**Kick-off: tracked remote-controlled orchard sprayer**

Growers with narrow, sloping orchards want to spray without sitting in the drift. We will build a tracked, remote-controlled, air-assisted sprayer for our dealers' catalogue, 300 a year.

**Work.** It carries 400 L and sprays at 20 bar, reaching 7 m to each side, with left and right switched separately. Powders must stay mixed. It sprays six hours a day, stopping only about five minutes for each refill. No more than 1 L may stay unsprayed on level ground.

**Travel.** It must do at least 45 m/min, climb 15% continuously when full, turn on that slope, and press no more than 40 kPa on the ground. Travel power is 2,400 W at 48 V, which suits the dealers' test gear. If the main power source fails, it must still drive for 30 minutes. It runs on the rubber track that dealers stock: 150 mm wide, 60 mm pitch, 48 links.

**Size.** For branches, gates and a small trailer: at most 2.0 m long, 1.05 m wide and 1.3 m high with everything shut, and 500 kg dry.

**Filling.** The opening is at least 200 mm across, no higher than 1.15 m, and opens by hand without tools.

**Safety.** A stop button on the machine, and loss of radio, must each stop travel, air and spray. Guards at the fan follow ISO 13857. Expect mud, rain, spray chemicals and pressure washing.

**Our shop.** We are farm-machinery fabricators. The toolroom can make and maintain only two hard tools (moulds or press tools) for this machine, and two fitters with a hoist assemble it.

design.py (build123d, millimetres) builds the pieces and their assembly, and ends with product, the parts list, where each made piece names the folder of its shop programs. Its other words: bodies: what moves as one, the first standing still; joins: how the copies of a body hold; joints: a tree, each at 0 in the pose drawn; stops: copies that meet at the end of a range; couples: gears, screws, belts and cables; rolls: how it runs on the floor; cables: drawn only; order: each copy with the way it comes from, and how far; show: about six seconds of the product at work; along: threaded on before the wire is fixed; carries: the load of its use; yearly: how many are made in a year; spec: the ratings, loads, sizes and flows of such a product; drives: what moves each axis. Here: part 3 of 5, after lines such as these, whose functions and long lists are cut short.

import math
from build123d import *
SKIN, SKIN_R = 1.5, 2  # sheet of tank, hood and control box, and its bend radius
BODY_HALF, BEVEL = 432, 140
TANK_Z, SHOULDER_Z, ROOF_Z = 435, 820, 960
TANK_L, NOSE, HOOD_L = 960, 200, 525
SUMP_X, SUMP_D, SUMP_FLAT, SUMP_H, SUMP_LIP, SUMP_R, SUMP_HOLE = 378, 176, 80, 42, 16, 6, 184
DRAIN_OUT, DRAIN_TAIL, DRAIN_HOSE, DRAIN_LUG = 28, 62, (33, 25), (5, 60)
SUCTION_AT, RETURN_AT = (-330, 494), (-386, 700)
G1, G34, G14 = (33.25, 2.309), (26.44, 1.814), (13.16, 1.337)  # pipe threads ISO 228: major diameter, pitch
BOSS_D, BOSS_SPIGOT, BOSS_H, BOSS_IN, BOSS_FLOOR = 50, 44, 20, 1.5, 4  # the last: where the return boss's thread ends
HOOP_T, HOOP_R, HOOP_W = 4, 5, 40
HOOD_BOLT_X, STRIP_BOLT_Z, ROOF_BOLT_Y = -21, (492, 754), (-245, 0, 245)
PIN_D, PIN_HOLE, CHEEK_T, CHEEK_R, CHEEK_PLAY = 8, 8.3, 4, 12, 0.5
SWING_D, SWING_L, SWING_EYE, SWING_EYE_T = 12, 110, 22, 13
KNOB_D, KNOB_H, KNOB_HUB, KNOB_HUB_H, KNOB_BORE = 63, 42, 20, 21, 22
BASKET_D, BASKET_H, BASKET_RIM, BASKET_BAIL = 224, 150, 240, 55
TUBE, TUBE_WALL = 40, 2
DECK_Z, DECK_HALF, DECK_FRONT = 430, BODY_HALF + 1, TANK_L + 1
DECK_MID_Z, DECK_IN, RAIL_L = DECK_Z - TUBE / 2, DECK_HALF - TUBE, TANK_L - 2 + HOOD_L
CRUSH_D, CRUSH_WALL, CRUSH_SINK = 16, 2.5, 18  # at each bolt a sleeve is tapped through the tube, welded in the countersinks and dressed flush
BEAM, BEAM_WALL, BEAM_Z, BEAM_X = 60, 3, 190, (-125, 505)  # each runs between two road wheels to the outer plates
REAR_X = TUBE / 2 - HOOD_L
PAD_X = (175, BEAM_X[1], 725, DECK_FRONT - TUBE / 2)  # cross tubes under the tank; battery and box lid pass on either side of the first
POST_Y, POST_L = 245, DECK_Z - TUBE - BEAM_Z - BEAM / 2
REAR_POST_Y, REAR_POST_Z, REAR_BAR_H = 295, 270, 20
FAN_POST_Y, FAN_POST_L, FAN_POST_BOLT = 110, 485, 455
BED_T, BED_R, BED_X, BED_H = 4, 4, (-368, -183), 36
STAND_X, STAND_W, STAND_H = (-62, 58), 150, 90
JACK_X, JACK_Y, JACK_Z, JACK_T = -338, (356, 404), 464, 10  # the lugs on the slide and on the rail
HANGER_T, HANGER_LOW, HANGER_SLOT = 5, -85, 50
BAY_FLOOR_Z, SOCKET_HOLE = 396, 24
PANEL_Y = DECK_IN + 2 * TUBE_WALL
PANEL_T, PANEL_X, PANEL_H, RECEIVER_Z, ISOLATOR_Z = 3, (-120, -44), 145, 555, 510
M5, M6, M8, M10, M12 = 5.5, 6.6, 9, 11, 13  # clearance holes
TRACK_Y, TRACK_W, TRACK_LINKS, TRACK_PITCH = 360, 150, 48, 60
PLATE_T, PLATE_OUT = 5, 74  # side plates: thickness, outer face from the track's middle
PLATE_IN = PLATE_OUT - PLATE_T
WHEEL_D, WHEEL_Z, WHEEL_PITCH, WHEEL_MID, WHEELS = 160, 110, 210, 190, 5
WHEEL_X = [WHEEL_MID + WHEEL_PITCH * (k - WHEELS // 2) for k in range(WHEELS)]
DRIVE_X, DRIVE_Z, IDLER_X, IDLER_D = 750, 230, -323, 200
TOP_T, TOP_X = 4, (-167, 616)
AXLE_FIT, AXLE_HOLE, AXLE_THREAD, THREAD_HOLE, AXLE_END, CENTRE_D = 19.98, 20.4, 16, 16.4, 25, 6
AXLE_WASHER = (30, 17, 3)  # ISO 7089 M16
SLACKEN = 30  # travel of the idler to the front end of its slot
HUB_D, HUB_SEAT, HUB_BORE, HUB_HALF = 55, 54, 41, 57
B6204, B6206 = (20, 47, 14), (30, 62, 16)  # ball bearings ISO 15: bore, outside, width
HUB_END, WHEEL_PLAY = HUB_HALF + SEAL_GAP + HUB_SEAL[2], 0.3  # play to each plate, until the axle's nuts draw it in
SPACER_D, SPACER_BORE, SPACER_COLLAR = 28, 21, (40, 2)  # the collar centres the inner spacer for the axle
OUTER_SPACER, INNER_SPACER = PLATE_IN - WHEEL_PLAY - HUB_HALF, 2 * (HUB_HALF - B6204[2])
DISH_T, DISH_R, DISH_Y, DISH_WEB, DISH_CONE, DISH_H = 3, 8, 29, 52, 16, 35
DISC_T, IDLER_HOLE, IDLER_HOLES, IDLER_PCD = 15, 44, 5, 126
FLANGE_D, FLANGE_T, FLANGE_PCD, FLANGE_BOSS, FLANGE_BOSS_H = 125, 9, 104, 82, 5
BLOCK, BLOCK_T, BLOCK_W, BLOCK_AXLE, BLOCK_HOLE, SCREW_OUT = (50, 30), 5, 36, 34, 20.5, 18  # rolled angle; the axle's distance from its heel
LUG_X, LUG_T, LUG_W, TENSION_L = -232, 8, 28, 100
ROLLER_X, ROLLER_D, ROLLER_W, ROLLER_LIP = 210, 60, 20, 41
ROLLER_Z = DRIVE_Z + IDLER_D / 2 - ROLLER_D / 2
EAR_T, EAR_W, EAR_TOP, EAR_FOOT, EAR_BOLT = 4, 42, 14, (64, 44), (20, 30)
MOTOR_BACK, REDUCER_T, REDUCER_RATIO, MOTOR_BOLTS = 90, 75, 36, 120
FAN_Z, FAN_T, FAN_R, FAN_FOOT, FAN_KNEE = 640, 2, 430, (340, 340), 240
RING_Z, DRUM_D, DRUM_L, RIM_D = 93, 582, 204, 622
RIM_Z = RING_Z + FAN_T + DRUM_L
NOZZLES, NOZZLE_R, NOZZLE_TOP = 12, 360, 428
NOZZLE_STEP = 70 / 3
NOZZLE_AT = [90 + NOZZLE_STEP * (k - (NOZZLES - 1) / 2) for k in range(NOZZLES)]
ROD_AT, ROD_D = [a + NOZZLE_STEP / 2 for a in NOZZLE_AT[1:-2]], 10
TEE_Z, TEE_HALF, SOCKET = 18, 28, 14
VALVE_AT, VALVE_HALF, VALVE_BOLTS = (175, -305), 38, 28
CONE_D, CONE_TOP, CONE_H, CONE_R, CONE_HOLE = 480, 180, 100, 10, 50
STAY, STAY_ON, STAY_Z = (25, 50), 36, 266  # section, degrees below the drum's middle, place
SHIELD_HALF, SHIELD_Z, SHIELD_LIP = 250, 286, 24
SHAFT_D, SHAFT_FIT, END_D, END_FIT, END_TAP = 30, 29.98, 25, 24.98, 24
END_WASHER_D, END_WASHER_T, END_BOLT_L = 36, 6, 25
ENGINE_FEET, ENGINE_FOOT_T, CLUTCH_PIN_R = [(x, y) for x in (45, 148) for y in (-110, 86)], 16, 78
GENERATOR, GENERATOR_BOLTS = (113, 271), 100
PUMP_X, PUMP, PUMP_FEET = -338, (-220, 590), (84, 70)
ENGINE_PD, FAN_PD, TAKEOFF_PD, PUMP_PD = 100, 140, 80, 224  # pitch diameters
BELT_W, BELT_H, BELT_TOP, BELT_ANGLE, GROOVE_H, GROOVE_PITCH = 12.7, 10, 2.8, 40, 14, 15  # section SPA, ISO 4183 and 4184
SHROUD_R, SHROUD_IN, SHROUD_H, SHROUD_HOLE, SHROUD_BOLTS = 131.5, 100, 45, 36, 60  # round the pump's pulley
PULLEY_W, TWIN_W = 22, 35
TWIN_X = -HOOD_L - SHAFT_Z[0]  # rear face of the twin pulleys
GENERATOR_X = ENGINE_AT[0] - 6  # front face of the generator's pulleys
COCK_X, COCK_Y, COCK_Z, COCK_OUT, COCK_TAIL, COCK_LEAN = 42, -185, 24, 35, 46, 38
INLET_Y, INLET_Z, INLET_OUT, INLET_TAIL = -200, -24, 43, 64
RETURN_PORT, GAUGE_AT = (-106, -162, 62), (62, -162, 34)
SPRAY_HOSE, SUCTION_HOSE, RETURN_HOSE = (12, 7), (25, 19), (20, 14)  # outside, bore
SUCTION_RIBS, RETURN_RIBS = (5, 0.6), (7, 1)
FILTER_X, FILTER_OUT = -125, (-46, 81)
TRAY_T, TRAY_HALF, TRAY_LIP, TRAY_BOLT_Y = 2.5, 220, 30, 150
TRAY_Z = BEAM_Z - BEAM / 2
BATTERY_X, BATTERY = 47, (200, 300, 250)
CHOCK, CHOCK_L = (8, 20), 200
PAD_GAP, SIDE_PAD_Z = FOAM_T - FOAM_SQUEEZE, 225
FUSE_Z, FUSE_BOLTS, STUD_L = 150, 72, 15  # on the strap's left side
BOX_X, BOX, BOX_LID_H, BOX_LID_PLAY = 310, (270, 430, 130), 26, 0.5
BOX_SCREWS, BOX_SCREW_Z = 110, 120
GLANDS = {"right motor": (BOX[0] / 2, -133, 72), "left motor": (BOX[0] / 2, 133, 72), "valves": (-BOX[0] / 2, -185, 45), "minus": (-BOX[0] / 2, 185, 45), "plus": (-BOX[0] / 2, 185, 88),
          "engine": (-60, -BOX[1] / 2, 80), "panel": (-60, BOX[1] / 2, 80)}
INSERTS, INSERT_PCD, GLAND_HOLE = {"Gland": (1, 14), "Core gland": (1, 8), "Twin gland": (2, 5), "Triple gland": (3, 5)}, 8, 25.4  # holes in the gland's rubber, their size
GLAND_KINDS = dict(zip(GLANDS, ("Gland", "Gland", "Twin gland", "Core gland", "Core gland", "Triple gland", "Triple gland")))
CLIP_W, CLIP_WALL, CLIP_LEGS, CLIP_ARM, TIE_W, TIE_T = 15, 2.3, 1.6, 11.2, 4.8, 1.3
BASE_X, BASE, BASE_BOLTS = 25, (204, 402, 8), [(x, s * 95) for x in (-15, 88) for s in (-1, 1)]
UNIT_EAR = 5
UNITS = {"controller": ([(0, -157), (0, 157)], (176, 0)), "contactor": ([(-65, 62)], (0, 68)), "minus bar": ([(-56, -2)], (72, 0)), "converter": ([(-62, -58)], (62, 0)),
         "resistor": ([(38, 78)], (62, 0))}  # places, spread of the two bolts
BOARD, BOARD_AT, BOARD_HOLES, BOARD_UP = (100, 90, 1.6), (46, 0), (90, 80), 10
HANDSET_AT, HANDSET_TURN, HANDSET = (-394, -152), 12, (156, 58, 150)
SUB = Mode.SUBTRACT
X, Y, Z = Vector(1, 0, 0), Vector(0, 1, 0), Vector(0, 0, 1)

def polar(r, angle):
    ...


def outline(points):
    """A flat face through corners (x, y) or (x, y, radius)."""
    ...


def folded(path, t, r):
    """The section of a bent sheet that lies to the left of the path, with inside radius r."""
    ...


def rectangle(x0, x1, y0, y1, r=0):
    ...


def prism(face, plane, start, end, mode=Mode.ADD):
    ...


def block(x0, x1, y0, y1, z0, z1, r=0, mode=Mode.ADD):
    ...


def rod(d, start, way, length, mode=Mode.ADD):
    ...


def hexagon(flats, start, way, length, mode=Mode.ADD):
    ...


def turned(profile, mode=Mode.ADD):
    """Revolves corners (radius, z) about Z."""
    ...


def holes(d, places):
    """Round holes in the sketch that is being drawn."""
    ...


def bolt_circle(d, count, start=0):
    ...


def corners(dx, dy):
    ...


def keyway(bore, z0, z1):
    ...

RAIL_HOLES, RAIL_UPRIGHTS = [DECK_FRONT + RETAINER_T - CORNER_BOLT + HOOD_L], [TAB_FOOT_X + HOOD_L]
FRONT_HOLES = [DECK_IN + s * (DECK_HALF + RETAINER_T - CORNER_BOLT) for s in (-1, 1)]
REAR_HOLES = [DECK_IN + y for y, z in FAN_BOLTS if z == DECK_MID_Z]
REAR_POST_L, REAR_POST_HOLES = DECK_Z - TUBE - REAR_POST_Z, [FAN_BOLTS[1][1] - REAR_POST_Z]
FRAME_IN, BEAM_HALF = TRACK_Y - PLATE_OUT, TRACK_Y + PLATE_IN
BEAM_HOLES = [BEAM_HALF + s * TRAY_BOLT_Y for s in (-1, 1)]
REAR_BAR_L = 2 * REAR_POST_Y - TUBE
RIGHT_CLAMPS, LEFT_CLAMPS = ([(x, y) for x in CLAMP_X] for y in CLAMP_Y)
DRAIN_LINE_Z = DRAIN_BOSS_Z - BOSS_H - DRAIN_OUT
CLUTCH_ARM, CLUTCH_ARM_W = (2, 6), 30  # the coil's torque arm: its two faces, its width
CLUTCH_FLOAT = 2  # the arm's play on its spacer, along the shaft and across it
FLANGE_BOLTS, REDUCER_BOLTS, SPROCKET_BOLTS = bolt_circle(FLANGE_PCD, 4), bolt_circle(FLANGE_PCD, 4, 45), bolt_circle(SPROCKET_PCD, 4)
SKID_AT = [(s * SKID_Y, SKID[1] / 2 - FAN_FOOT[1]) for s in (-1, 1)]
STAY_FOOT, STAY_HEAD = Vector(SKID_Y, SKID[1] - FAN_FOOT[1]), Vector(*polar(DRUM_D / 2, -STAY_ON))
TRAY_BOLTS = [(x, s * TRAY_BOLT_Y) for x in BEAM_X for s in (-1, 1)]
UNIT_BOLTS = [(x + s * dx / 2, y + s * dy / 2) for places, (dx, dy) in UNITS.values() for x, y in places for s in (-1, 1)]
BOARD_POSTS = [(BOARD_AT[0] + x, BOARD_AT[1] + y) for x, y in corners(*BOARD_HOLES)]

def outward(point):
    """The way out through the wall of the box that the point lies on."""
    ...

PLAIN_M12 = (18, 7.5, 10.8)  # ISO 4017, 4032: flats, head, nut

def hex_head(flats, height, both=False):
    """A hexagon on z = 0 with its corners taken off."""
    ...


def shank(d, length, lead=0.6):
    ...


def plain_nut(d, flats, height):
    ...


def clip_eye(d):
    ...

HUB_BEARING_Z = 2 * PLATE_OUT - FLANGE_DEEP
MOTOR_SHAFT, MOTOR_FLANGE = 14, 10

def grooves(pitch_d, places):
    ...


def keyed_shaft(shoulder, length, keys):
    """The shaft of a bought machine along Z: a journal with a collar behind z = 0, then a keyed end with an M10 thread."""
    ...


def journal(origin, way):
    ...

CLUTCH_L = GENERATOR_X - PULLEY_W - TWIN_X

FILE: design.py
def make_clutch_pulley():
    rim = ENGINE_PD / 2 + BELT_TOP
    with BuildPart() as clutch:
        turned([(END_D / 2, 0), (21, 0), (21, CLUTCH_L - TWIN_W - 7), (58, CLUTCH_L - TWIN_W - 7), (58, CLUTCH_L - TWIN_W), (rim, CLUTCH_L - TWIN_W), (rim, CLUTCH_L), (END_D / 2, CLUTCH_L)])
        turned([(21, 0), (25, 0), (25, CLUTCH_ARM[0] - 0.1), (21, CLUTCH_ARM[0] - 0.1)])  # the shoulder of the coil's bearing
        grooves(ENGINE_PD, [CLUTCH_L - TWIN_W / 2 + s * GROOVE_PITCH / 2 for s in (-1, 1)])
        keyway(END_D, 0, CLUTCH_L)
    return clutch.part


def make_clutch_coil():
    """It rides on the clutch's own bearing; the spacer in its arm's slot keeps it from turning, and doesn't clamp it."""
    slot = CRUSH_D + CLUTCH_FLOAT
    with BuildPart() as coil:
        rod(110, (0, 0, CLUTCH_ARM[0]), Z, CLUTCH_L - TWIN_W - 7.3 - CLUTCH_ARM[0])
        block(0, CLUTCH_PIN_R + CLUTCH_ARM_W / 2 + CLUTCH_FLOAT, -CLUTCH_ARM_W / 2, CLUTCH_ARM_W / 2, *CLUTCH_ARM, 10)
        rod(42.1, (0, 0, 0), Z, CLUTCH_L, SUB)
        with BuildSketch(), Locations((CLUTCH_PIN_R, 0)):
            SlotCenterToCenter(2 * CLUTCH_FLOAT, slot)
        extrude(amount=CLUTCH_ARM[1], mode=SUB)
    return coil.part


def make_generator():
    with BuildPart() as case:
        turned([(0, 0), (85, 0), (85, -20), (78, -20), (78, -110, 8), (0, -110)])
        with BuildSketch(Plane.XY.offset(-20)):
            with PolarLocations(80, 36):
                Rectangle(10, 4)  # cooling ribs
        extrude(amount=-80)
        block(-45, 45, -55, 55, -140, -110, 6)  # inverter
        journal((0, 0, 0), Z)
        for x, y in corners(GENERATOR_BOLTS, GENERATOR_BOLTS):
            rod(8, (x, y, 0), -Z, 16, SUB)
    return case.part


def make_generator_shaft():
    return keyed_shaft(BED_X[0] - GENERATOR_X, PULLEY_W - 1, PULLEY_W - 3)


# ---------------------------------------------------------------- bought: pump and plumbing; the pump's origin is on its crank
PUMP_CASE, PUMP_SOLE, PLUNGER_X = 66, DECK_Z + STAND_H - PUMP[1], (-40, 0, 40)


def hose_socket(hose, mouth, way, passage):
    """A crimped ferrule at the mouth, and the passage behind it."""
    rod(hose[0], mouth, -way, SOCKET, SUB)
    rod(hose[1], mouth, -way, passage, SUB)


def make_pump():
    with BuildPart() as case:
        prism(rectangle(-75, 68, -58, 62, 28), Plane.YZ, -55, 55)
        block(-52, 52, -52, 52, PUMP_SOLE, -50, 8)
        rod(84, (-PUMP_CASE, 0, 0), X, 2 * PUMP_CASE)  # bearing covers
        rod(30, (0, 15, 55), Z, 24)  # oil filler
        prism(rectangle(-64, 64, -28, 28, 10), Plane.XZ, 70, 118)  # crosshead guides
        for x in PLUNGER_X:
            rod(22, (x, -118, 0), -Y, 17)
        journal((-PUMP_CASE, 0, 0), -X)
        for x, y in corners(*PUMP_FEET):
            rod(8, (x, y, PUMP_SOLE), Z, 16, SUB)
        for s in (-1, 1):
            rod(6, (-PUMP_CASE, 0, s * SHROUD_BOLTS / 2), X, 14, SUB)
    return case.part


def make_pump_crank():
    return keyed_shaft(PUMP_X - PUMP_CASE - TWIN_X - TWIN_W - PULLEY_W, PULLEY_W - 1, PULLEY_W - 3)


CHAMBER_AT, REGULATOR_AT = (-10, -158, 34), (-72, -162, 34)


def make_pump_head():
    with BuildPart() as head:
        prism(rectangle(-76, 76, -20, 12, 12), Plane.XZ, 135, 150)  # flange
        prism(rectangle(-60, 60, -30, 16, 8), Plane.XZ, 150, 164)
        for x in PLUNGER_X:
            rod(34, (x, -166, INLET_Z), Z, COCK_Z - INLET_Z)  # valve chambers
        prism(outline([(-72, INLET_Z - 8, 7), (0, INLET_Z - 22, 60), (72, INLET_Z - 8, 7), (72, INLET_Z + 8, 7), (0, INLET_Z + 22, 60), (-72, INLET_Z + 8, 7)]), Plane.XZ, 168, -INLET_Y)  # suction manifold
        block(-82, 74, COCK_Y, -140, COCK_Z - 12, COCK_Z + 10, 4)  # delivery manifold
        hexagon(20, (74, -168, COCK_Z - 1), X, 16)
        for s in (-1, 1):
            hexagon(13, (s * 68, -150, -4), -Y, 9)  # head nuts
            hexagon(11, (s * 64, INLET_Y, INLET_Z), -Y, 5)  # screws of the manifold
        rod(7, (REGULATOR_AT[0] - 3, -180, REGULATOR_AT[2]), Z, 36)  # the regulator's tie bolt
        hexagon(10, (REGULATOR_AT[0] - 3, -180, REGULATOR_AT[2] + 34), Z, 6)
        rod(26, REGULATOR_AT, Z, 42)
        rod(20, (REGULATOR_AT[0], *RETURN_PORT[1:]), -X, REGULATOR_AT[0] - RETURN_PORT[0])
        rod(25, Vector(RETURN_PORT) + Z * 12, -Z, 42)
        rod(42, CHAMBER_AT, Z, 8)
        rod(G34[0], (0, INLET_Y, INLET_Z), Y, 14, SUB)
        rod(19, (0, INLET_Y, INLET_Z), Y, 38, SUB)
        rod(10, (-45, -165, INLET_Z + 2), X, 90, SUB)
        for x in PLUNGER_X:
            rod(10, (x, -165, INLET_Z), Z, COCK_Z - INLET_Z, SUB)  # a suction and a delivery valve stand in each
        rod(10, (-78, -164, COCK_Z - 2), X, 146, SUB)
        for s in (-1, 1):
            rod(G14[0], (s * COCK_X, COCK_Y, COCK_Z), Y, 11, SUB)
            rod(8, (s * COCK_X, COCK_Y, COCK_Z), Y, 21, SUB)
        rod(G14[0], GAUGE_AT, -Z, 11, SUB)
        rod(G34[0], Vector(CHAMBER_AT) + Z * 8, -Z, 11, SUB)
        rod(10, Vector(REGULATOR_AT) + Z * 42, -Z, 8, SUB)
        rod(10, Vector(REGULATOR_AT) - Z * 12, Z, 44, SUB)
        rod(10, (REGULATOR_AT[0], *RETURN_PORT[1:]), -X, REGULATOR_AT[0] - RETURN_PORT[0], SUB)
        hose_socket(RETURN_HOSE, Vector(RETURN_PORT) - Z * 30, -Z, 35)
    return head.part


def make_air_chamber():
    with BuildPart() as chamber:
        turned([(0, 0), (20, 0), (33, 14, 10), (33, 120, 30), (0, 120)])
        shank(G34[0], 10)
    return chamber.part


def make_regulator_knob():
    with BuildPart() as knob:
        turned([(0, 0), (20, 0), (20, 12), (8, 12), (8, 50), (17, 50), (17, 78, 4), (0, 78)])
        shank(10, 7)
    return knob.part


GAUGE_D, GAUGE_UP = 63, 38


def make_gauge():
    with BuildPart() as gauge:
        shank(G14[0], 10)
        hexagon(14, (0, 0, 0), Z, 14)
        rod(GAUGE_D, (0, 14, GAUGE_UP), -Y, 28)
        rod(GAUGE_D - 9, (0, -14, GAUGE_UP), Y, 3, SUB)
    return gauge.part

def make_gauge_dial():
    with BuildPart() as dial:
        rod(GAUGE_D - 9, (0, -12.5, GAUGE_UP), Y, 1.5)
        for k in range(11):
            x, z = polar(22, 27 * k - 45)
            rod(1.6, (x, -12.5, GAUGE_UP + z), Y, 0.5, SUB)
        prism(outline([(3, GAUGE_UP + 6), (-16, GAUGE_UP - 16), (6, GAUGE_UP + 3)]), Plane.XZ, 12.5, 13.5)  # hand
    return dial.part


def make_cock():
    with BuildPart() as cock:
        shank(G14[0], 10)
        hexagon(19, (0, 0, 0), Z, 7)
        turned([(0, 7), (10, 7), (10, COCK_OUT - 12, 3), (7, COCK_OUT - 12), (7, COCK_OUT - 8), (0, COCK_OUT - 8)])
        rod(9, (0, 0, 15), Y, 17)  # spindle
        rod(SPRAY_HOSE[1], (0, 0, -10), Z, COCK_OUT + 2, SUB)
    return cock.part


def make_cock_lever():
    with BuildPart() as lever:
        prism(outline([(-6, 17), (8, 17), (16, 26), (34, 27, 2), (34, 33, 2), (13, 32, 4), (5, 21), (-6, 21)]), Plane.XY, 10, 20)
    return lever.part


def make_cock_elbow():
    with BuildPart() as elbow:
        turned([(0, -8), (8, -8), (8, 8, 5), (0, 8)])
        rod(13, (0, 0, 0), -Y, 18)
        hexagon(14, (0, -14, 0), -Y, 12)
        rod(15.6, (0, -26, 0), -Y, COCK_TAIL - 26)
        rod(SPRAY_HOSE[1], (0, 0, -8), Z, 11, SUB)
        hose_socket(SPRAY_HOSE, (0, -COCK_TAIL, 0), -Y, COCK_TAIL)
    return elbow.part


def make_suction_elbow():
    with BuildPart() as elbow:
        shank(G34[0], 12)
        turned([(0, 0), (17, 0), (17, INLET_OUT + 17, 16), (0, INLET_OUT + 17)])
        rod(31, (0, 0, INLET_OUT), X, 16)
        hexagon(34, (14, 0, INLET_OUT), X, 16)  # union nut
        rod(24, (30, 0, INLET_OUT), X, 8)
        rod(28, (38, 0, INLET_OUT), X, INLET_TAIL - 38)
        rod(SUCTION_HOSE[1] + 1, (0, 0, -12), Z, INLET_OUT + 22, SUB)
        hose_socket(SUCTION_HOSE, (INLET_TAIL, 0, INLET_OUT), X, INLET_TAIL)
    return elbow.part


COCK_L = 64


def make_suction_cock():
    with BuildPart() as cock:
        shank(G1[0], 16)
        hexagon(38, (0, 0, 0), Z, 10)
        turned([(0, 10), (23, 10), (23, COCK_L - 18, 5), (0, COCK_L - 18)])
        hexagon(40, (0, 0, COCK_L - 18), Z, 18)
        rod(14, (0, 0, 28), X, 38)
        block(38, 42, -9, 9, 0, 58)  # lever, open
        rod(25, (0, 0, -16), Z, COCK_L + 16, SUB)
        rod(G1[0], (0, 0, COCK_L), -Z, 18, SUB)
    return cock.part


def make_suction_filter():
    """Origin at its inlet's shoulder, in the machine's directions."""
    x, (y, z) = FILTER_X + BOSS_H + COCK_L, FILTER_OUT
    with BuildPart() as bowl:
        rod(G1[0], (0, 0, 0), X, 16)
        rod(42, (0, 0, 0), -X, 14)
        rod(70, (x, 0, -28), Z, z + 54)
        hexagon(30, (x, 0, z + 26), Z, 12)  # cap over the screen
        rod(31, (x, 0, z), -Y, -y)
        rod(60, (x, 0, -23), Z, z + 43, SUB)
        rod(25, (16, 0, 0), -X, 16 - x, SUB)
        hose_socket(SUCTION_HOSE, (x, y, z), -Y, -y)
    return bowl.part


RETURN_TAIL = 38


def make_return_tail():
    with BuildPart() as tail:
        shank(G34[0], 14)
        hexagon(30, (0, 0, 0), Z, 10)
        rod(25, (0, 0, 10), Z, RETURN_TAIL - 10)
        hose_socket(RETURN_HOSE, (0, 0, RETURN_TAIL), Z, RETURN_TAIL + 14)
    return tail.part


DRAIN_THREAD = 14


def elbow_body():
    shank(G1[0], DRAIN_THREAD)
    hexagon(38, (0, 0, 0), Z, 8)
    turned([(0, 8), (19, 8), (19, DRAIN_OUT + 19, 18), (0, DRAIN_OUT + 19)])


def make_drain_elbow():
    with BuildPart() as elbow:
        elbow_body()
        rod(36, (0, 0, DRAIN_OUT), X, DRAIN_TAIL)
        rod(DRAIN_HOSE[1] + 1, (0, 0, -DRAIN_THREAD), Z, DRAIN_THREAD + DRAIN_OUT + 13, SUB)
        hose_socket(DRAIN_HOSE, (DRAIN_TAIL, 0, DRAIN_OUT), X, DRAIN_TAIL)
    return elbow.part


def make_drain_spout():
    with BuildPart() as spout:
        elbow_body()
        rod(DRAIN_HOSE[1], (0, 0, DRAIN_OUT), X, DRAIN_TAIL)  # takes a hose to the waste tank
        rod(DRAIN_HOSE[1] + 1, (0, 0, -DRAIN_THREAD), Z, DRAIN_THREAD + DRAIN_OUT + 13, SUB)
        rod(20, (0, 0, DRAIN_OUT), X, DRAIN_TAIL, SUB)
    return spout.part


def make_drain_tail():
    """Passes through the lug, and draws the valve against it."""
    thread = DRAIN_THREAD + DRAIN_LUG[0]
    with BuildPart() as tail:
        shank(G1[0], thread)
        hexagon(41, (0, 0, 0), Z, 10)
        rod(37, (0, 0, 10), Z, RETURN_TAIL - 10)
        hose_socket(DRAIN_HOSE, (0, 0, RETURN_TAIL), Z, RETURN_TAIL + thread)
    return tail.part


BALL_L, BALL_DEEP, BALL_FLATS, BALL_D, BALL_BORE, BALL_STEM, BALL_NECK, BALL_H, BALL_REACH = 74, 16, 40, 35, 25, 10, 37.6, 57, 115  # ball valve G1, DN 25


def make_drain_valve():
    """The pipe runs along x, the stem up."""
    with BuildPart() as body:
        rod(BALL_D + 5, X * (BALL_DEEP - BALL_L / 2), X, BALL_L - 2 * BALL_DEEP)
        for s in (-1, 1):
            hexagon(BALL_FLATS, X * s * BALL_L / 2, -X * s, BALL_DEEP + 1)
        rod(BALL_STEM + 7, (0, 0, 0), Z, BALL_NECK)
        for s in (-1, 1):
            rod(G1[0], X * s * BALL_L / 2, -X * s, BALL_DEEP, SUB)
        rod(BALL_BORE, -X * BALL_L / 2, X, BALL_L, SUB)
        Sphere(BALL_D / 2 + 0.15, mode=SUB)
        rod(BALL_STEM + 0.2, (0, 0, 0), Z, BALL_NECK, SUB)
    return body.part


def make_drain_lever():
    """With its stem and ball; the ball's bore lies along the lever."""
    low = BALL_NECK + 0.3
    with BuildPart() as lever:
        Sphere(BALL_D / 2)
        rod(BALL_STEM, (0, 0, 0), Z, low + 11)
        rod(BALL_BORE, -X * BALL_D, X, 2 * BALL_D, SUB)
        prism(folded([(-9.5, low), (14, low), (31, BALL_H - 5), (BALL_REACH - 1, BALL_H - 5)], 3.3, 3), Plane.XZ, -9.5, 9.5)
        prism(rectangle(-11, 11, BALL_H - 6.7, BALL_H, 3), Plane.YZ, 36, BALL_REACH)  # plastic sleeve
        hexagon(16, (0, 0, low + 3.3), Z, 5.5)
    return lever.part


def make_nozzle_tee():
    with BuildPart() as tee:
        shank(G14[0], 13)
        hexagon(19, (0, 0, 0), Z, 6)
        rod(15, (0, 0, 6), Z, TEE_Z - 6)
        rod(17, (0, -TEE_HALF, TEE_Z), Y, 2 * TEE_HALF)
        rod(6, (0, 0, -13), Z, TEE_Z + 13, SUB)
        for way in (Y, -Y):
            hose_socket(SPRAY_HOSE, way * TEE_HALF + Z * TEE_Z, way, TEE_HALF)
    return tee.part


NOZZLE_OUT, NOZZLE_TIP = 45, NOZZLE_TOP - NOZZLE_R


def make_nozzle():
    """Its swivel nut draws the tee against the ring."""
    with BuildPart() as nozzle:
        hexagon(20, (0, 0, 0), Z, 15)
        turned([(0, 15), (7, 15), (7, 22), (12, 22), (12, 27), (10, 27), (10, NOZZLE_OUT + 11, 3), (0, NOZZLE_OUT + 11)])
        rod(16, (-14, 0, NOZZLE_OUT), X, NOZZLE_TIP)
        hexagon(18, (30, 0, NOZZLE_OUT), X, 10)
        rod(G14[0], (0, 0, 0), Z, 13, SUB)
        rod(6, (0, 0, 0), Z, NOZZLE_OUT + 3, SUB)
        rod(5, (0, 0, NOZZLE_OUT), X, NOZZLE_TIP, SUB)
    return nozzle.part


def make_nozzle_cap():
    with BuildPart() as cap:
        hexagon(20, (0, 0, 0), Z, 9)
        rod(18, (0, 0, 9), Z, 5)
        turned([(0, 0), (2.5, 0), (2.5, 9), (0.4, 10), (0.4, 12), (5.5, 12), (5.5, 14), (0, 14)], SUB)
    return cap.part


def make_tee_plug():
    with BuildPart() as plug:
        shank(SPRAY_HOSE[0], SOCKET - 2)
        hexagon(15, (0, 0, 0), Z, 5)
    return plug.part


def make_spray_valve():
    with BuildPart() as valve:
        block(-21, 21, -13, 13, 0, 32, 3)
        rod(17, (-VALVE_HALF, 0, TEE_Z), X, 2 * VALVE_HALF)
        rod(28, (0, 13, TEE_Z), Y, 34)  # coil
        for s in (-1, 1):
            hose_socket(SPRAY_HOSE, X * s * VALVE_HALF + Z * TEE_Z, X * s, VALVE_HALF)
            rod(5, (s * VALVE_BOLTS / 2, 0, 0), Z, 10, SUB)
    return valve.part


def hose(size, start, leaves, through, end, arrives, ribs=None):
    """From the mouth of one ferrule to the mouth of the next, and into both."""
    a, b, inside = Vector(start), Vector(end), SOCKET - 1
    path = Edge.make_spline([*(a - leaves * inside * k for k in (1, 0.5, 0)), *through, *(b + arrives * inside * k for k in (0, 0.5, 1))], tangents=[leaves, arrives])
    with BuildPart() as tube:
        if ribs:
            count = round((path.length - 2 * SOCKET) / ribs[0])
            stations = [(0, 0), *[(SOCKET + (path.length - 2 * SOCKET) * k / 2 / count, k % 2 * ribs[1]) for k in range(2 * count + 1)], (path.length, 0)]
            planes = [Plane(path.position_at(s / path.length), z_dir=path.tangent_at(s / path.length)) for s, _ in stations]
            add(Solid.make_loft([Wire.make_circle(size[0] / 2 - depth, plane) for plane, (_, depth) in zip(planes, stations)], ruled=True))
        with BuildSketch(Plane(a - leaves * inside, z_dir=leaves)):
            Circle(size[1 if ribs else 0] / 2)
            if not ribs:
                Circle(size[1] / 2, mode=SUB)
        sweep(path=path, mode=SUB if ribs else Mode.ADD)
    return tube.part


def tee_mouth(angle, side):
    """Where a hose leaves the tee at that angle, and its direction; side 1 is anticlockwise."""
    way = Vector(*polar(side, angle + 90))
    return Vector(*polar(NOZZLE_R, angle)) + way * TEE_HALF, way


def make_link_hose():
    end, way = tee_mouth(NOZZLE_STEP, -1)
    return hose(SPRAY_HOSE, *tee_mouth(0, 1), [], end, -way)


def make_feed_hose():
    end, way = tee_mouth(NOZZLE_AT[0], -1)
    return hose(SPRAY_HOSE, (VALVE_AT[0] + VALVE_HALF, VALVE_AT[1], 0), X, [], end, -way)


PUMP_AT = Vector(PUMP_X, *PUMP)
TEE_X = -HOOD_L - RING_Z - FAN_T - TEE_Z


def delivery_hose(side, lean, through):
    leaves = Vector(-math.sin(math.radians(lean)), 0, -math.cos(math.radians(lean)))
    start = PUMP_AT + Vector(side * COCK_X, COCK_Y - COCK_OUT, COCK_Z) + leaves * COCK_TAIL
    return hose(SPRAY_HOSE, start, leaves, through, (TEE_X, side * (VALVE_AT[0] - VALVE_HALF), FAN_Z + VALVE_AT[1]), Y * side)


def make_right_hose():
    return delivery_hose(-1, COCK_LEAN, [(-462, -444, 524), (-518, -445, 470), (-541, -441, 425), (-548, -405, 374), (-558, -335, 336), (-562, -255, 316), (-566, -160, 288), (-574, -80, 276), (-596, -32, 276), (-630, -36, 296), (TEE_X, -85, 329)])


def make_left_hose():
    return delivery_hose(1, 0, [(-304, -443, 520), (-352, -444, 440), (-430, -443, 378), (-515, -434, 346), (-590, -422, 350), (-640, -392, 366), (-666, -320, 362), (-672, -200, 330), (-668, -20, 322), (TEE_X - 3, 90, 333)])


def make_suction_hose():
    start = PUMP_AT + Vector(INLET_TAIL, INLET_Y - INLET_OUT, INLET_Z)
    return hose(SUCTION_HOSE, start, X, [(-215, -458, 562), (-165, -432, 568)], (FILTER_X, SUCTION_AT[0] + FILTER_OUT[0], SUCTION_AT[1] + FILTER_OUT[1]), Y, SUCTION_RIBS)


def make_return_hose():
    start = PUMP_AT + Vector(RETURN_PORT) - Z * 30
    return hose(RETURN_HOSE, start, -Z, [(-442, -378, 560), (-412, -372, 500), (-320, -360, 462), (-232, -348, 474), (-186, -335, 545), (-170, -340, 620), (-128, -372, 686)], (-BOSS_H - RETURN_TAIL, *RETURN_AT), X, RETURN_RIBS)


DRAIN_LUG_X = PAD_X[2] - DRAIN_LUG[0] / 2


def make_drain_hose():
    with BuildPart() as tube:
        start, end = SUMP_X + DRAIN_TAIL - SOCKET + 1, DRAIN_LUG_X - RETURN_TAIL + SOCKET - 1
        rod(DRAIN_HOSE[0], (start, 0, DRAIN_LINE_Z), X, end - start)
        rod(DRAIN_HOSE[1], (start, 0, DRAIN_LINE_Z), X, end - start, SUB)
    return tube.part


# ---------------------------------------------------------------- bought: filler fittings and electrics
def make_swing_bolt():
    with BuildPart() as bolt:
        rod(SWING_EYE, (-SWING_EYE_T / 2, 0, 0), X, SWING_EYE_T)
        turned([(0, 0), (SWING_D / 2, 0), (SWING_D / 2, SWING_L - 1), (SWING_D / 2 - 1, SWING_L), (0, SWING_L)])
        rod(PIN_HOLE, (-SWING_EYE, 0, 0), X, 2 * SWING_EYE, SUB)
    return bolt.part


def make_star_knob():
    with BuildPart() as knob:
        with BuildSketch(Plane.XY.offset(KNOB_HUB_H)) as star:
            Circle(KNOB_D / 2)
            holes(KNOB_D * 0.3, bolt_circle(KNOB_D * 1.14, 7))
            fillet(star.vertices(), 3.5)
        extrude(amount=KNOB_H - KNOB_HUB_H)
        turned([(0, 0), (KNOB_D / 2 + 1, 0), (KNOB_D / 2 + 1, KNOB_H - 9), (KNOB_D / 4, KNOB_H, 30), (0, KNOB_H)], Mode.INTERSECT)
        turned([(0, 0), (KNOB_HUB / 2 + 2, 0), (KNOB_HUB / 2 + 4, KNOB_HUB_H), (0, KNOB_HUB_H)])
        rod(SWING_D, (0, 0, 0), Z, KNOB_BORE, SUB)
    return knob.part


BREATHER_L = 14


def make_breather():
    with BuildPart() as breather:
        hex_head(13, 6)
        shank(8, BREATHER_L)
        rod(5, (0, 0, 4.5), -Z, BREATHER_L + 4.5, SUB)
        rod(4, (0, -8, 2.7), Y, 16, SUB)
    return breather.part


def make_breather_nut():
    return plain_nut(8, 13, 6.8)


def make_basket():
    r = BASKET_D / 2
    with BuildPart() as basket:
        revolve(Plane.XZ * folded([(0, -BASKET_H), (r - 20, -BASKET_H), (r, 0), (BASKET_RIM / 2, 0)], 2, 2), Axis.Z)
        for x, y in bolt_circle(120, 8) + [(0, 0)]:
            rod(36, (x, y, -BASKET_H), Z, 2, SUB)  # panes of mesh
        prism(folded([(-r - 1, 1), (20 - r, BASKET_BAIL), (r - 20, BASKET_BAIL), (r + 1, 1)], 4, 25), Plane.XZ, -7, 7)  # bail
    return basket.part


def make_battery():
    a, b = BATTERY[0] / 2, BATTERY[1] / 2
    with BuildPart() as battery:
        prism(rectangle(-b, b, 0, BATTERY[2], 6), Plane.YZ, -a, a)
        block(2 - a, 26 - a, b, b + 22, FUSE_Z - 30, FUSE_Z + 30, 3)  # keyed power socket with its plug
        for s in (-1, 1):
            prism(rectangle(s * 75 - 32, s * 75 + 32, BATTERY[2] - 40, BATTERY[2]), Plane.YZ, -55, 55, SUB)
            rod(16, (-55, s * 75, BATTERY[2] - 9), X, 110)  # sunk handles
    return battery.part


def eared(bolts, length, width, height):
    """A potted case between two bolting ears."""
    dx, dy = bolts
    with BuildPart() as case:
        block(-length / 2, length / 2, -width / 2, width / 2, 0, height, 4)
        block(-dx / 2 - 9, dx / 2 + 9, -dy / 2 - 9, dy / 2 + 9, 0, UNIT_EAR, 4)
        for s in (-1, 1):
            rod(M5, (s * dx / 2, s * dy / 2, 0), Z, UNIT_EAR, SUB)
    return case.part


def make_controller():
    with BuildPart() as case:
        add(eared(UNITS["controller"][1], 150, 88, 40))
        for k in range(9):
            block(-70, 70, 9 * k - 37.5, 9 * k - 34.5, 40, 48)  # cooling ribs
    return case.part


def make_contactor():
    with BuildPart() as case:
        add(eared(UNITS["contactor"][1], 46, 46, 58))
        for s in (-1, 1):
            rod(8, (s * 12, 0, 58), Z, 14)  # studs
    return case.part


def make_fuse():
    return eared((FUSE_BOLTS, 0), 50, 56, 30)


def make_minus_bar():
    return eared(UNITS["minus bar"][1], 50, 28, 30)


def make_converter():
    return eared(UNITS["converter"][1], 40, 70, 32)


def make_resistor():
    return eared(UNITS["resistor"][1], 44, 18, 16)


def make_receiver():
    with BuildPart() as case:
        block(-22, 22, -13, 13, 0, 14, 3)
    return case.part


AERIAL_KNEE, AERIAL_L = 22, 72


def make_aerial():
    """Its whip is turned upright from the 45 degrees of the bevel."""
    with BuildPart() as aerial:
        shank(12, 12)
        turned([(0, 0), (11, 0), (11, 6), (6, 10), (6, AERIAL_KNEE), (0, AERIAL_KNEE)])
        with Locations(Z * AERIAL_KNEE):
            Sphere(7.5)
        rod(10, Z * AERIAL_KNEE, Z - Y, AERIAL_L)
    return aerial.part


def make_aerial_nut():
    return plain_nut(12, 17, 5)


def insert_holes(count):
    return bolt_circle(INSERT_PCD * (count > 1), count)


def make_gland(count, d):
    with BuildPart() as gland:
        shank(25, 11)
        hexagon(30, (0, 0, 0), Z, 6)
        turned([(0, 6), (12, 6), (12, 9), (14.5, 9), (14.5, 26, 6), (0, 26)])
        rod(17, (0, 0, -11), Z, 24, SUB)
        for x, y in insert_holes(count):
            rod(d, (x, y, 0), Z, 26, SUB)  # its rubber insert closes round each cable
    return gland.part


def make_gland_nut():
    return plain_nut(25, 30, 6)


def make_stop_button():
    with BuildPart() as button:
        shank(22, 16)
        turned([(0, 0), (15, 0), (15, 8), (11, 8), (11, 16), (20, 16), (20, 29, 9), (0, 29)])
    return button.part


def make_isolator_knob():
    with BuildPart() as knob:
        shank(22, 16)
        turned([(0, 0), (24, 0), (24, 12, 4), (0, 12)])
        block(-22, 22, -5, 5, 12, 28, 4)
    return knob.part


def make_switch_block():
    with BuildPart() as contacts:
        rod(32, (0, 0, 0), Z, 8)
        block(-22, 22, -18, 18, 8, 44, 3)
        rod(22, (0, 0, 0), Z, 15, SUB)
    return contacts.part


def make_handset():
    """Standing on its foot; its back lies on y = 0, the sticks are toward +y."""
    half, deep, high = HANDSET[0] / 2, HANDSET[1], HANDSET[2]
    with BuildPart() as case:
        prism(outline([(6 - half, 0, 8), (half - 6, 0, 8), (half, high - 22, 14), (half - 34, high, 8), (34 - half, high, 8), (-half, high - 22, 14)]), Plane.XZ, -deep + 8, -6)
        chamfer(case.faces().filter_by(Axis.Y).edges(), 5)
        prism(outline([(-33, 6), (33, 6), (33, 72, 6), (14, 72, 3), (14, 86, 4), (-14, 86, 4), (-14, 72, 3), (-33, 72, 6)]), Plane.XZ, -6, -3)  # battery door
        prism(rectangle(-8, 8, 78, 82, 1), Plane.XZ, -9, -3, SUB)  # its catch
        prism(outline([(-25, 98, 4), (25, 98, 4), (32, high - 8, 4), (-32, high - 8, 4)]), Plane.XZ, -6, -3)
        for s in (-1, 1):
            prism(rectangle(s * 63 - 6, s * 63 + 6, 52, 120, 5), Plane.XZ, -6, 0)  # grips
            with BuildSketch(Plane.XZ.offset(-6)):
                with Locations((s * 46, 78)):
                    with GridLocations(4, 4.5, 5, 10):
                        Circle(1)  # dimples
            extrude(amount=-1, mode=SUB)
            prism(rectangle(s * 56 - 7, s * 56 + 7, 5, 34, 3), Plane.XZ, -6, 0)  # feet
            rod(13, (s * 46, 6, high - 28), -Y, 10)  # seats of the handle
            rod(6, (s * 56, 0, 24), Y, 4, SUB)  # screws
            rod(5, (s * 62, 6, high - 24), Y, 4, SUB)
            rod(46, (s * 42, deep - 8, 92), Y, 5)  # gimbals
            rod(8, (s * 42, deep - 3, 92), Y, 24)  # sticks
            rod(4, (s * 58, 32, high - 20), (s, 0, 2), 22)  # switches
    return case.part


def make_handset_handle():
    high = HANDSET[2]
    with BuildPart() as handle:
        with BuildLine() as wire:
            FilletPolyline((-46, -4, high - 28), (-46, -14, high - 28), (-46, -20, high + 4), (46, -20, high + 4), (46, -14, high - 28), (46, -4, high - 28), radius=6)
        with BuildSketch(Plane((-46, -4, high - 28), z_dir=-Y)):
            Circle(2.5)
        sweep(path=wire.wire())
    return handle.part


# ================================================================ where each copy stands, what holds it, and the order of assembly
AT, BODIES, JOINS, JOINTS, COUPLES, STOPS, ORDER = {}, {"frame": []}, [], [], [], [], []


def at(piece, *places, body="frame"):
    """Places copies of a piece on a body, and gives their names."""
    first = len(AT.setdefault(piece, []))
    AT[piece] += places
    names = [f"{piece}-{first + k + 1}" for k in range(len(places))]
    BODIES.setdefault(body, []).extend(names)
    return names


def place_of(copy):
    piece, count = copy.rsplit("-", 1)
    return AT[piece][int(count) - 1]


def along(point, way, x=None):
    """A place with its z along way."""
    return Plane(point, x_dir=x, z_dir=way).location


def join(how, copies, others):
    JOINS.extend([a, b, how] for a in copies for b in others)


def put(copies, way=None, travel=0, **words):
    return {"put": copies, **({"from": way, "travel": travel} if way else {}), **words}


def group(name, steps, way=None, travel=0, **words):
    return [{"group": name, "steps": steps}, put([f"@{name}"], way, travel, **words)]


def hinge(name, point, axis, on="frame", **words):
    JOINTS.append({"name": name, "type": "hinge", "on": on, "moves": name, "at": point, "axis": axis, **words})


def bolts(d, length, points, way, body="frame", travel=0, then=()):
    """Flange bolts whose heads bear at the points and look along way, as a step; then is the rest of their way out."""
    names, travel = at(f"Bolt M{d}x{length}", *[along(p, way) for p in points], body=body), travel or length + 1
    return put(names, path=[way * travel, *then]) if then else put(names, way, travel)


def nuts(d, points, way, body="frame", travel=0):
    return put(at(f"Nut M{d}", *[along(p, way) for p in points], body=body), way, travel or 2 * d + 2)


def singly(step, *ways_out):
    """Splits a step into one for each copy, which then goes on along its own way out."""
    return [put([copy], path=[step["from"] * step["travel"], *(out if isinstance(out, list) else [out])]) for copy, out in zip(step["put"], ways_out)]


def in_xz(y):
    """The place of a plate that is drawn in the machine's x and z, and reaches from y toward -y."""
    return along((0, y, 0), -Y, X)


def in_yz(x, z=0):
    """The place of a plate that is drawn in the machine's y and z, and reaches from x toward +x."""
    return along((x, 0, z), X, Y)


SIDES = {"right": -1, "left": 1}
FAN_CENTRE = Vector(-HOOD_L, 0, FAN_Z)
FAN = along(FAN_CENTRE, -X, -Y)
TANK = Pos(0, 0, TANK_Z)
on_fan = lambda x, y, z: (FAN * Pos(x, y, z)).position

# ---------------------------------------------------------------- chassis, MIG welded in a jig
rails = at("Deck rail", *[along((-HOOD_L, s * (DECK_HALF - TUBE / 2), DECK_MID_Z), X, Y) for s in (-1, 1)])
across = lambda x: along((x, -DECK_IN, DECK_MID_Z), Y, X)
rear_tube, front_tube = at("Rear tube", across(REAR_X)), at("Front tube", across(PAD_X[-1]))
cross_tubes = at("Cross tube", *[across(x) for x in (BEAM_X[0], *PAD_X[:-1])])
bed = at("Engine bed", Pos(0, 0, DECK_Z))
stand = at("Pump stand", Pos(PUMP_X, PUMP[0], DECK_Z))
HANGER = along((BED_X[0], *GENERATOR), -X, -Y)
hanger = at("Generator hanger", HANGER)
bay_floor = at("Bay floor", Pos(0, 0, BAY_FLOOR_Z))
jack_lug, drain_lug = at("Jack lug", along((JACK_X, JACK_Y[1], DECK_Z), Y, -X)), at("Drain lug", along((DRAIN_LUG_X, 0, DECK_Z - TUBE), X, -Y))
bed_nuts = at("Weld nut", *[along((x, y, DECK_Z - BED_T), -Z) for x, y in LEFT_CLAMPS])
panel = at("Switch panel", in_xz(PANEL_Y + PANEL_T))
hoop = at("Hoop", TANK)
HOOP_IN = SKIN + HOOP_T
hood_bolts = {Y * s: [Vector(HOOD_BOLT_X, s * BODY_HALF, z) for z in STRIP_BOLT_Z] for s in (-1, 1)} | {Z: [Vector(HOOD_BOLT_X, y, ROOF_Z) for y in ROOF_BOLT_Y]}
weld_nuts = {way: at("Weld nut", *[along(p - way * HOOP_IN, -way) for p in points]) for way, points in hood_bolts.items()}
beams = at("Beam", *[along((x, -BEAM_HALF, BEAM_Z), Y, Z) for x in BEAM_X])
posts = [at("Post", *[Pos(x, s * POST_Y, BEAM_Z + BEAM / 2) for s in (-1, 1)]) for x in BEAM_X]
rear_posts = at("Rear post", *[Pos(REAR_X, s * REAR_POST_Y, REAR_POST_Z) for s in (-1, 1)])
rear_bar = at("Rear bar", along((REAR_X, -REAR_BAR_L / 2, REAR_POST_Z + REAR_BAR_H / 2), Y, X))
fan_posts = at("Fan post", *[Pos(REAR_X, s * FAN_POST_Y, DECK_Z) for s in (-1, 1)])
join("weld", rear_tube, fan_posts)
join("weld", rails, rear_tube + front_tube + cross_tubes + bed + hoop)
join("weld", bed, stand + hanger + bed_nuts)
join("weld", bay_floor, rails + rear_tube + bed)
join("weld", panel + jack_lug, rails[1:])
join("weld", drain_lug, cross_tubes[3:])
join("weld", hoop, sum(weld_nuts.values(), []))
join("weld", rear_tube + rear_bar, rear_posts)
for beam, pair, tube in zip(beams, posts, (cross_tubes[0], cross_tubes[2])):
    join("weld", [beam, tube], pair)
ORDER += [put(rails[:1]), put(rear_tube + front_tube + cross_tubes + bed, Y, 50), put(rails[1:], Y, 50), put(sum(posts, rear_posts), -Z, 50), put(beams + rear_bar, -Z, 50),
          put(hanger, -X, 20), put(bed_nuts + drain_lug, -Z, 50), put(stand + panel + fan_posts + jack_lug + bay_floor, Z, 50),
          *group("hoop", [put(hoop), *[put(copies, -way, 20) for way, copies in weld_nuts.items()]], Z, 50)]
for tubes, piece, side, stations in ((rails, "Tube sleeve", TUBE, RAIL_HOLES), (front_tube, "Tube sleeve", TUBE, FRONT_HOLES), (rear_tube, "Tube sleeve", TUBE, REAR_HOLES),
                                     (rear_posts, "Tube sleeve", TUBE, REAR_POST_HOLES), (fan_posts, "Tube sleeve", TUBE, [FAN_POST_BOLT]), (beams, "Beam boss", BEAM, BEAM_HOLES)):
    for tube in tubes:
        places = [place_of(tube) * along((-side / 2, 0, z), X) for z in stations]
        sleeves = at(piece, *places)
        join("weld", [tube], sleeves)
        ORDER.append(put(sleeves, -Plane(places[0]).z_dir, side + 2))
for rail in rails:
    sleeves = at("Tube sleeve", *[place_of(rail) * along((0, -TUBE / 2, z), Y) for z in RAIL_UPRIGHTS])
    join("weld", [rail], sleeves)
    ORDER.append(put(sleeves, Z, TUBE + 2))

gear = {}
for side, s in SIDES.items():
    mid = s * TRACK_Y
    plates = [at("Outer plate" if t == s else "Inner plate", in_xz(mid + t * (PLATE_IN + PLATE_T / 2) + PLATE_T / 2))[0] for t in (-1, 1)]
    top = at("Top plate", Pos(0, mid, DRIVE_Z - TOP_T))
    lugs = at("Tension lug", *[along((LUG_X - LUG_T / 2, mid + t * PLATE_OUT, DRIVE_Z), X, -Z * t) for t in (-1, 1)])
    flange_nuts = at("Plate nut", *[along((DRIVE_X + x, mid + s * PLATE_IN, DRIVE_Z + z), -Y * s) for x, z in FLANGE_BOLTS])
    join("weld", [plates[s > 0]], flange_nuts)
    join("weld", plates, top)
    join("weld", plates, beams)
    for plate, lug in zip(plates, lugs):
        join("weld", [plate], [lug])
    ORDER += group(f"{side} track frame", [put(top), put(plates[:1], -Y, 20), put(plates[1:], Y, 20), put(lugs[:1], -Y, 20), put(lugs[1:], Y, 20), put(flange_nuts, -Y * s, 20)], Y * s, 2 * PLATE_OUT + 10)
    gear[side] = {"plates": plates, "lugs": lugs, "wheels": {}}


# ---------------------------------------------------------------- running gear
def bearing(kind, place, inner_on, outer_on):
    return at(f"{kind} inner ring", place, body=inner_on) + at(f"{kind} outer ring", place, body=outer_on)


def wheel(name, centre, carrier, rim_steps, rims):
    """Hub, two bearings, their seals and spacers, built aside; gives the group's steps."""
    hub = at("Wheel hub", along(centre, Y), body=name)
    rings = [bearing("Wheel bearing", along(centre + Y * t * (HUB_HALF - B6204[2]), Y * t), carrier, name) for t in (-1, 1)]
    spacer, collar = (at(piece, along(centre - Y * length / 2, Y), body=carrier) for piece, length in (("Inner spacer", INNER_SPACER), ("Spacer collar", SPACER_COLLAR[1])))
    seals = at("Hub seal", *[along(centre + Y * t * HUB_END, -Y * t) for t in (-1, 1)], body=name)
    join("weld", hub, rims)
    join("weld", spacer, collar)
    join("press", hub, [pair[1] for pair in rings] + seals)
    outer = at("Outer spacer", *[along(centre + Y * t * HUB_HALF, Y * t) for t in (-1, 1)], body=carrier)
    hinge(name, centre, Y, on=carrier)
    return [put(hub), *rim_steps, put(rings[0], -Y, 25), *group(f"{name} spacer", [put(spacer), put(collar, Y, INNER_SPACER)], Y, 2 * HUB_END), put(rings[1], Y, 25),
            *[put([copy], Y * t, 20) for pair in (seals, outer) for copy, t in zip(pair, (-1, 1))]]


def axle_nuts(centre, face, body):
    return [put(at(name, along(centre + Y * t * (face + up), Y * t), body=body), Y * t, AXLE_END + 2) for t in (-1, 1) for name, up in (("Axle washer", 0), ("Axle nut", AXLE_WASHER[2]))]


for side, s in SIDES.items():  # carrier rollers
    mid = s * TRACK_Y
    for t, place in ((-s, "inner"), (s, "outer")):
        name, heel = f"{side} {place} roller", Vector(ROLLER_X, mid + t * PLATE_OUT, DRIVE_Z)
        ear = at("Roller ear", along(heel, Z, -X * t))
        feet = [heel + Vector(u * EAR_BOLT[0], -t * EAR_BOLT[1], 0) for u in (-1, 1)]
        face = heel + Vector(0, -t * EAR_T, ROLLER_Z - DRIVE_Z)
        head = face - Y * t * (OUTER_SPACER + B6204[2])
        roller = at("Carrier roller", along(head + Y * t * ROLLER_W, -Y * t), body=name)
        rings = bearing("Wheel bearing", along(head, Y * t), "frame", name)
        pin, spacer = at("Roller pin", along(head, Y * t)), at("Outer spacer", along(face, -Y * t))
        join("press", roller, rings[1:])
        hinge(name, head, Y)
        gear[side]["wheels"][name] = roller[0]
        ORDER += [put(ear, Z, 30), bolts(8, 20, [p + Z * EAR_T for p in feet], Z), nuts(8, [p - Z * TOP_T for p in feet], -Z),
                  *group(name, [put(roller), put(rings, -Y * t, 20), put(pin, -Y * t, 40), put(spacer, Y * t, 20)], X, 80), bolts(8, 16, [face + Y * t * EAR_T], Y * t)]

for side, s in SIDES.items():  # sprockets and reducers
    drive, face = f"{side} track", Vector(DRIVE_X, s * FRAME_IN, DRIVE_Z)
    out = lambda distance, x=0, z=0: face + Vector(x, s * distance, z)
    seat = PLATE_OUT - DISC_T / 2
    hub = at("Sprocket hub", along(out(seat), Y * s, Z), body=drive)
    sprocket = at("Sprocket", along(out(seat), Y * s, Z), body=drive)
    steps = [put(hub), put(sprocket, Y * s, 90), bolts(10, 25, [out(seat + DISC_T, x, z) for x, z in SPROCKET_BOLTS], Y * s, drive)]
    unit = at("Reducer", along(face, Y * s, X)) + at("Reducer output", along(face, Y * s, Z), body=drive) + at("Reducer input", along(out(0, -MOTOR_BACK), Y * s, X), body=f"{side} motor")
    flange = at("Hub flange", along(out(2 * PLATE_OUT), Y * s, X))
    rings = bearing("Hub bearing", along(out(HUB_BEARING_Z), Y * s), drive, "frame")
    join("press", flange, rings[1:])
    join("press", unit[1:2], rings[:1])  # the shaft is k6
    screws = at("Reducer screw", *[along(out(PLATE_T, x, z), Y * s) for x, z in REDUCER_BOLTS])  # with threadlocker
    ORDER += [*group(f"{side} sprocket", steps, X, 200), put(unit, -Y * s, 2 * PLATE_OUT), put(screws, Y * s, 2 * PLATE_OUT + 16),
              *group(f"{side} hub flange", [put(flange), put(rings, -Y * s, 20)], Y * s, 30), bolts(8, 25, [out(2 * PLATE_OUT + FLANGE_T, x, z) for x, z in FLANGE_BOLTS], Y * s)]
    hinge(drive, face, Y)
    hinge(f"{side} motor", out(0, -MOTOR_BACK), Y)
    COUPLES.append({"follows": f"{side} motor", "drive": drive, "ratio": -REDUCER_RATIO, "between": [unit[2], unit[1]], "unit": True})
    gear[side] |= {"sprocket": sprocket[0], "input": unit[2]}

for side, s in SIDES.items():  # motors
    face = Vector(DRIVE_X - MOTOR_BACK, s * (FRAME_IN - REDUCER_T), DRIVE_Z)
    place = along(face, Y * s, X)
    gear[side]["motor"] = motor = at("Motor", place) + at("Motor rotor", place, body=f"{side} motor") + at("Motor brake", place)
    join("press", motor[1:2], [gear[side]["input"]])  # a keyed push fit
    fixing = bolts(8, 20, [face + Vector(x, -s * MOTOR_FLANGE, z) for x, z in corners(MOTOR_BOLTS, MOTOR_BOLTS)], -Y * s)
    ORDER += [put(motor, path=[-Y * s * 28, -Z * 200]), put(fixing["put"], path=[-Y * s * 170, -Z * 250])]

for side, s in SIDES.items():  # road wheels, idlers and tracks
    mid, parts = s * TRACK_Y, gear[side]
    for k, x in enumerate(WHEEL_X):
        name, centre = f"{side} wheel {k + 1}", Vector(x, mid, WHEEL_Z)
        dishes = at("Wheel dish", *[along(centre + Y * t * DISH_Y, Y * t) for t in (-1, 1)], body=name)
        parts["wheels"][name] = dishes[0]
        ORDER += [*group(name, wheel(name, centre, "frame", [put(dishes[:1], -Y, 40), put(dishes[1:], Y, 40)], dishes), -Z, 150),
                  put(at("Wheel axle", along(centre, Y * s)), Y * s, 200), *axle_nuts(centre, PLATE_OUT, "frame")]
    name, slider, centre = f"{side} idler", f"{side} tension", Vector(IDLER_X, mid, DRIVE_Z)
    disc = at("Idler disc", along(centre - Y * DISC_T / 2, Y), body=name)
    parts["wheels"][name] = disc[0]
    ORDER += [*group(name, wheel(name, centre, slider, [put(disc, Y, 90)], disc), -X, 160)]
    backed_off = {}
    for t, lug in zip((-1, 1), parts["lugs"]):
        seat, nut_name = centre + Y * t * PLATE_OUT, f"{side} {'outer' if t == s else 'inner'} tension nut"
        on_screw = lambda x: along((x, seat.Y + t * SCREW_OUT, DRIVE_Z), X, Z)
        angle = at("Tension block", along(seat + Vector(BLOCK_AXLE, 0, t * BLOCK_W / 2), -Z * t, -X), body=slider)
        screw = at("Tension screw", on_screw(IDLER_X + BLOCK_AXLE - BLOCK_T) * Rot(0, 180, 0), body=slider)
        keeper, lock = at("Tension nut", on_screw(IDLER_X + BLOCK_AXLE), on_screw(LUG_X + LUG_T / 2), body=slider)
        pusher = at("Tension nut", on_screw(LUG_X - LUG_T / 2 - PLAIN_M12[2]), body=nut_name)
        ORDER += [*group(nut_name, [put(angle), put(screw, -X, 120), put([keeper], X, 120), put(pusher, X, 80)], -X, 70), put([lock], X, 50)]
        backed_off[nut_name] = -360 * SLACKEN / 1.75
        JOINTS.append({"name": nut_name, "type": "screw", "on": slider, "moves": nut_name, "at": on_screw(LUG_X).position, "axis": X, "pitch": 1.75, "range": [backed_off[nut_name], 0]})
    axle_copy = at("Idler axle", along(centre, Y), body=slider)
    ORDER += [put(axle_copy, Y * s, 200), *axle_nuts(centre, PLATE_OUT + BLOCK_T, slider)]
    JOINTS.append({"name": slider, "type": "slide", "on": "frame", "moves": slider, "at": centre, "axis": X, "range": [0, SLACKEN], "after": backed_off, "holds_by": [pusher[0], lug]})
    STOPS += [{"joint": slider, "at": 0, "between": [lock, lug]}, {"joint": slider, "at": SLACKEN, "between": [pusher[0], lug]}]
    track = at("Track", in_xz(mid))
    COUPLES += [{"follows": name, "drive": f"{side} track", "between": [rim, parts["sprocket"]], "belt": track[0]} for name, rim in parts["wheels"].items()]
    ORDER.append(put(track, in_place="wound"))  # it is endless, and goes on with the idler slid forward and the rear road wheel out

# ---------------------------------------------------------------- control box, built on its tray and lifted in from below
BOX_AT = Vector(BOX_X, 0, TRAY_Z)
BASE_AT = BOX_AT + Vector(BASE_X, 0, SKIN)
on_base = lambda x, y, z=0: BASE_AT + Vector(x, y, BASE[2] + z)
both_ends = lambda place, width: (place * in_xz(SKIN - width / 2), place * in_xz(width / 2))
box, box_ends = at("Control box", Pos(BOX_AT)), at("Box end", *both_ends(Pos(BOX_AT), BOX[1]))
join("weld", box, box_ends)  # tight all round, before coating
tray = at("Tray", Pos(0, 0, TRAY_Z))
chock_faces = {X * s: Vector(BATTERY_X - s * (BATTERY[0] / 2 + PAD_GAP), 0, TRAY_Z + CHOCK[1] / 2) for s in (-1, 1)}
chocks = at("Battery chock", *[along(p - way * CHOCK[0] / 2 - Y * CHOCK_L / 2, Y, X) for way, p in chock_faces.items()])
join("weld", tray, chocks)
steps = [put(tray), put(chocks, Z, 20), *group("box", [put(box), put(box_ends, Z, 20)], Z, 20)]
for chock, (way, p) in zip(chocks, chock_faces.items()):
    pad = at("Battery pad", along(p, way, Y))
    join("glue", [chock], pad)
    steps.append(put(pad, way, 20))
lid_screws = {Y * s: [BOX_AT + Vector(x, s * BOX[1] / 2, BOX_SCREW_Z) for x in (-BOX_SCREWS / 2, BOX_SCREWS / 2)] for s in (-1, 1)}
for end, (way, points) in zip(box_ends, lid_screws.items()):
    clinch = at("Blind nut", *[along(p - way * SKIN, -way) for p in points])
    join("press", [end], clinch)
    steps.append(put(clinch, -way, 10))
steps += [put(at("Base plate", Pos(BASE_AT)), path=[-X * 20, Z * 140]), bolts(6, 12, [BASE_AT + Vector(x, y, -SKIN - TRAY_T) for x, y in BASE_BOLTS], -Z)]  # with thread sealant
for unit, (places, _) in UNITS.items():
    steps.append(put(at(unit.capitalize(), *[Pos(on_base(*p)) for p in places]), Z, 140))
steps += [bolts(5, 12, [on_base(x, y, UNIT_EAR) for x, y in UNIT_BOLTS], Z), put(at("Board post", *[Pos(on_base(*p)) for p in BOARD_POSTS]), Z, 20),
          put(at("Mixing board", Pos(on_base(*BOARD_AT, BOARD_UP))), Z, 130), put(at("Board screw", *[Pos(on_base(*p, BOARD_UP + BOARD[2])) for p in BOARD_POSTS]), Z, 10)]
for name, point in GLANDS.items():
    mouth, way = BOX_AT + Vector(point), outward(point)
    steps += [put(at(GLAND_KINDS[name], along(mouth, way, Z.cross(way))), way, 15), put(at("Gland nut", along(mouth - way * SKIN, -way, Z.cross(way))), path=[-way * 11, Z * 20])]
ORDER += [*group("tray", steps, -Z, 260), bolts(8, 16, [(x, y, TRAY_Z - TRAY_T) for x, y in TRAY_BOLTS], -Z)]
CLIPS = {}  # the middle of each eye
for (x, y), (name, d, way) in zip(TRAY_BOLTS, (("valves", 10, -Y), ("generator", 18, Y), ("right motor", 15, Y), ("left motor", 15, -Y))):
    place = along((x, y, TRAY_Z + BEAM), Z, way)
    CLIPS[name] = (place * Pos(clip_eye(d))).position
    way_out = [X * 55, Z * 250] if x > 0 else [-X * 80, -Z * 250]
    ORDER += [*singly(put(at(f"P-clip {d}", place), Z, 10), way_out), *singly(bolts(6, 12, [(x, y, TRAY_Z + BEAM + CLIP_LEGS)], Z), way_out)]

on_panel = lambda z, y=PANEL_T: Vector(sum(PANEL_X) / 2, PANEL_Y + y, z)
receiver = at("Receiver", along(on_panel(RECEIVER_Z, 0), -Y, X))
join("glue", panel, receiver)  # double-sided foam tape
ORDER += [put(at("Isolator knob", along(on_panel(ISOLATOR_Z), Y, X)), Y, 20), put(at("Isolator contacts", along(on_panel(ISOLATOR_Z, 0), -Y, X)) + receiver, -Y, 20)]

# ---------------------------------------------------------------- generator
on_shaft = lambda x, axis: along((x, *axis), -X, Z)


def end_bolt(point, way, body):
    """A washer and a bolt in a shaft's end; the key, not the bolt, carries the torque."""
    return [put(at("End washer", along(point, way), body=body), way, 5), put(at("End bolt", along(Vector(point) + way * END_WASHER_T, way), body=body), way, END_BOLT_L + 1)]


generator = at("Generator", on_shaft(BED_X[0], GENERATOR)) + at("Generator shaft", on_shaft(BED_X[0], GENERATOR), body="generator")
generator_pulley = at("Generator pulley", on_shaft(GENERATOR_X, GENERATOR), body="generator")
ORDER += [*group("generator", [put(generator), put(generator_pulley, -X, 25), *end_bolt((GENERATOR_X - PULLEY_W, *GENERATOR), -X, "generator")], -Z, 340),
          bolts(8, 16, [(HANGER * Pos(x, y, HANGER_T)).position for x, y in corners(GENERATOR_BOLTS, GENERATOR_BOLTS)], -X)]

# ---------------------------------------------------------------- fan
RING_BACK = RING_Z + FAN_T
deflector, ring = at("Deflector", FAN), at("Nozzle ring", FAN * Pos(0, 0, RING_Z))
drum, rim = at("Drum", FAN * Pos(0, 0, RING_BACK)), at("Drum rim", FAN * Pos(0, 0, RIM_Z))
cone, shield = at("Air cone", FAN * Pos(0, 0, FAN_T)), at("Air shield", FAN * Pos(0, -SHIELD_Z, FAN_T))
SEATS = [FAN * Rot(0, 180, 0), FAN * Pos(0, 0, FAN_T + CONE_H)]
seats = at("Bearing seat", *SEATS)
rods = at("Spacer rod", *[FAN * Pos(*polar(NOZZLE_R, a), FAN_T) for a in ROD_AT])
skids = at("Skid", *[FAN * Pos(*p, FAN_T) for p in SKID_AT])
lean = (STAY_HEAD - STAY_FOOT).normalized()
stays = at("Stay", *[FAN * along((s * STAY_FOOT.X, STAY_FOOT.Y, STAY_Z), (s * lean.X, lean.Y, 0), (s * lean.Y, -lean.X, 0)) for s in (-1, 1)])
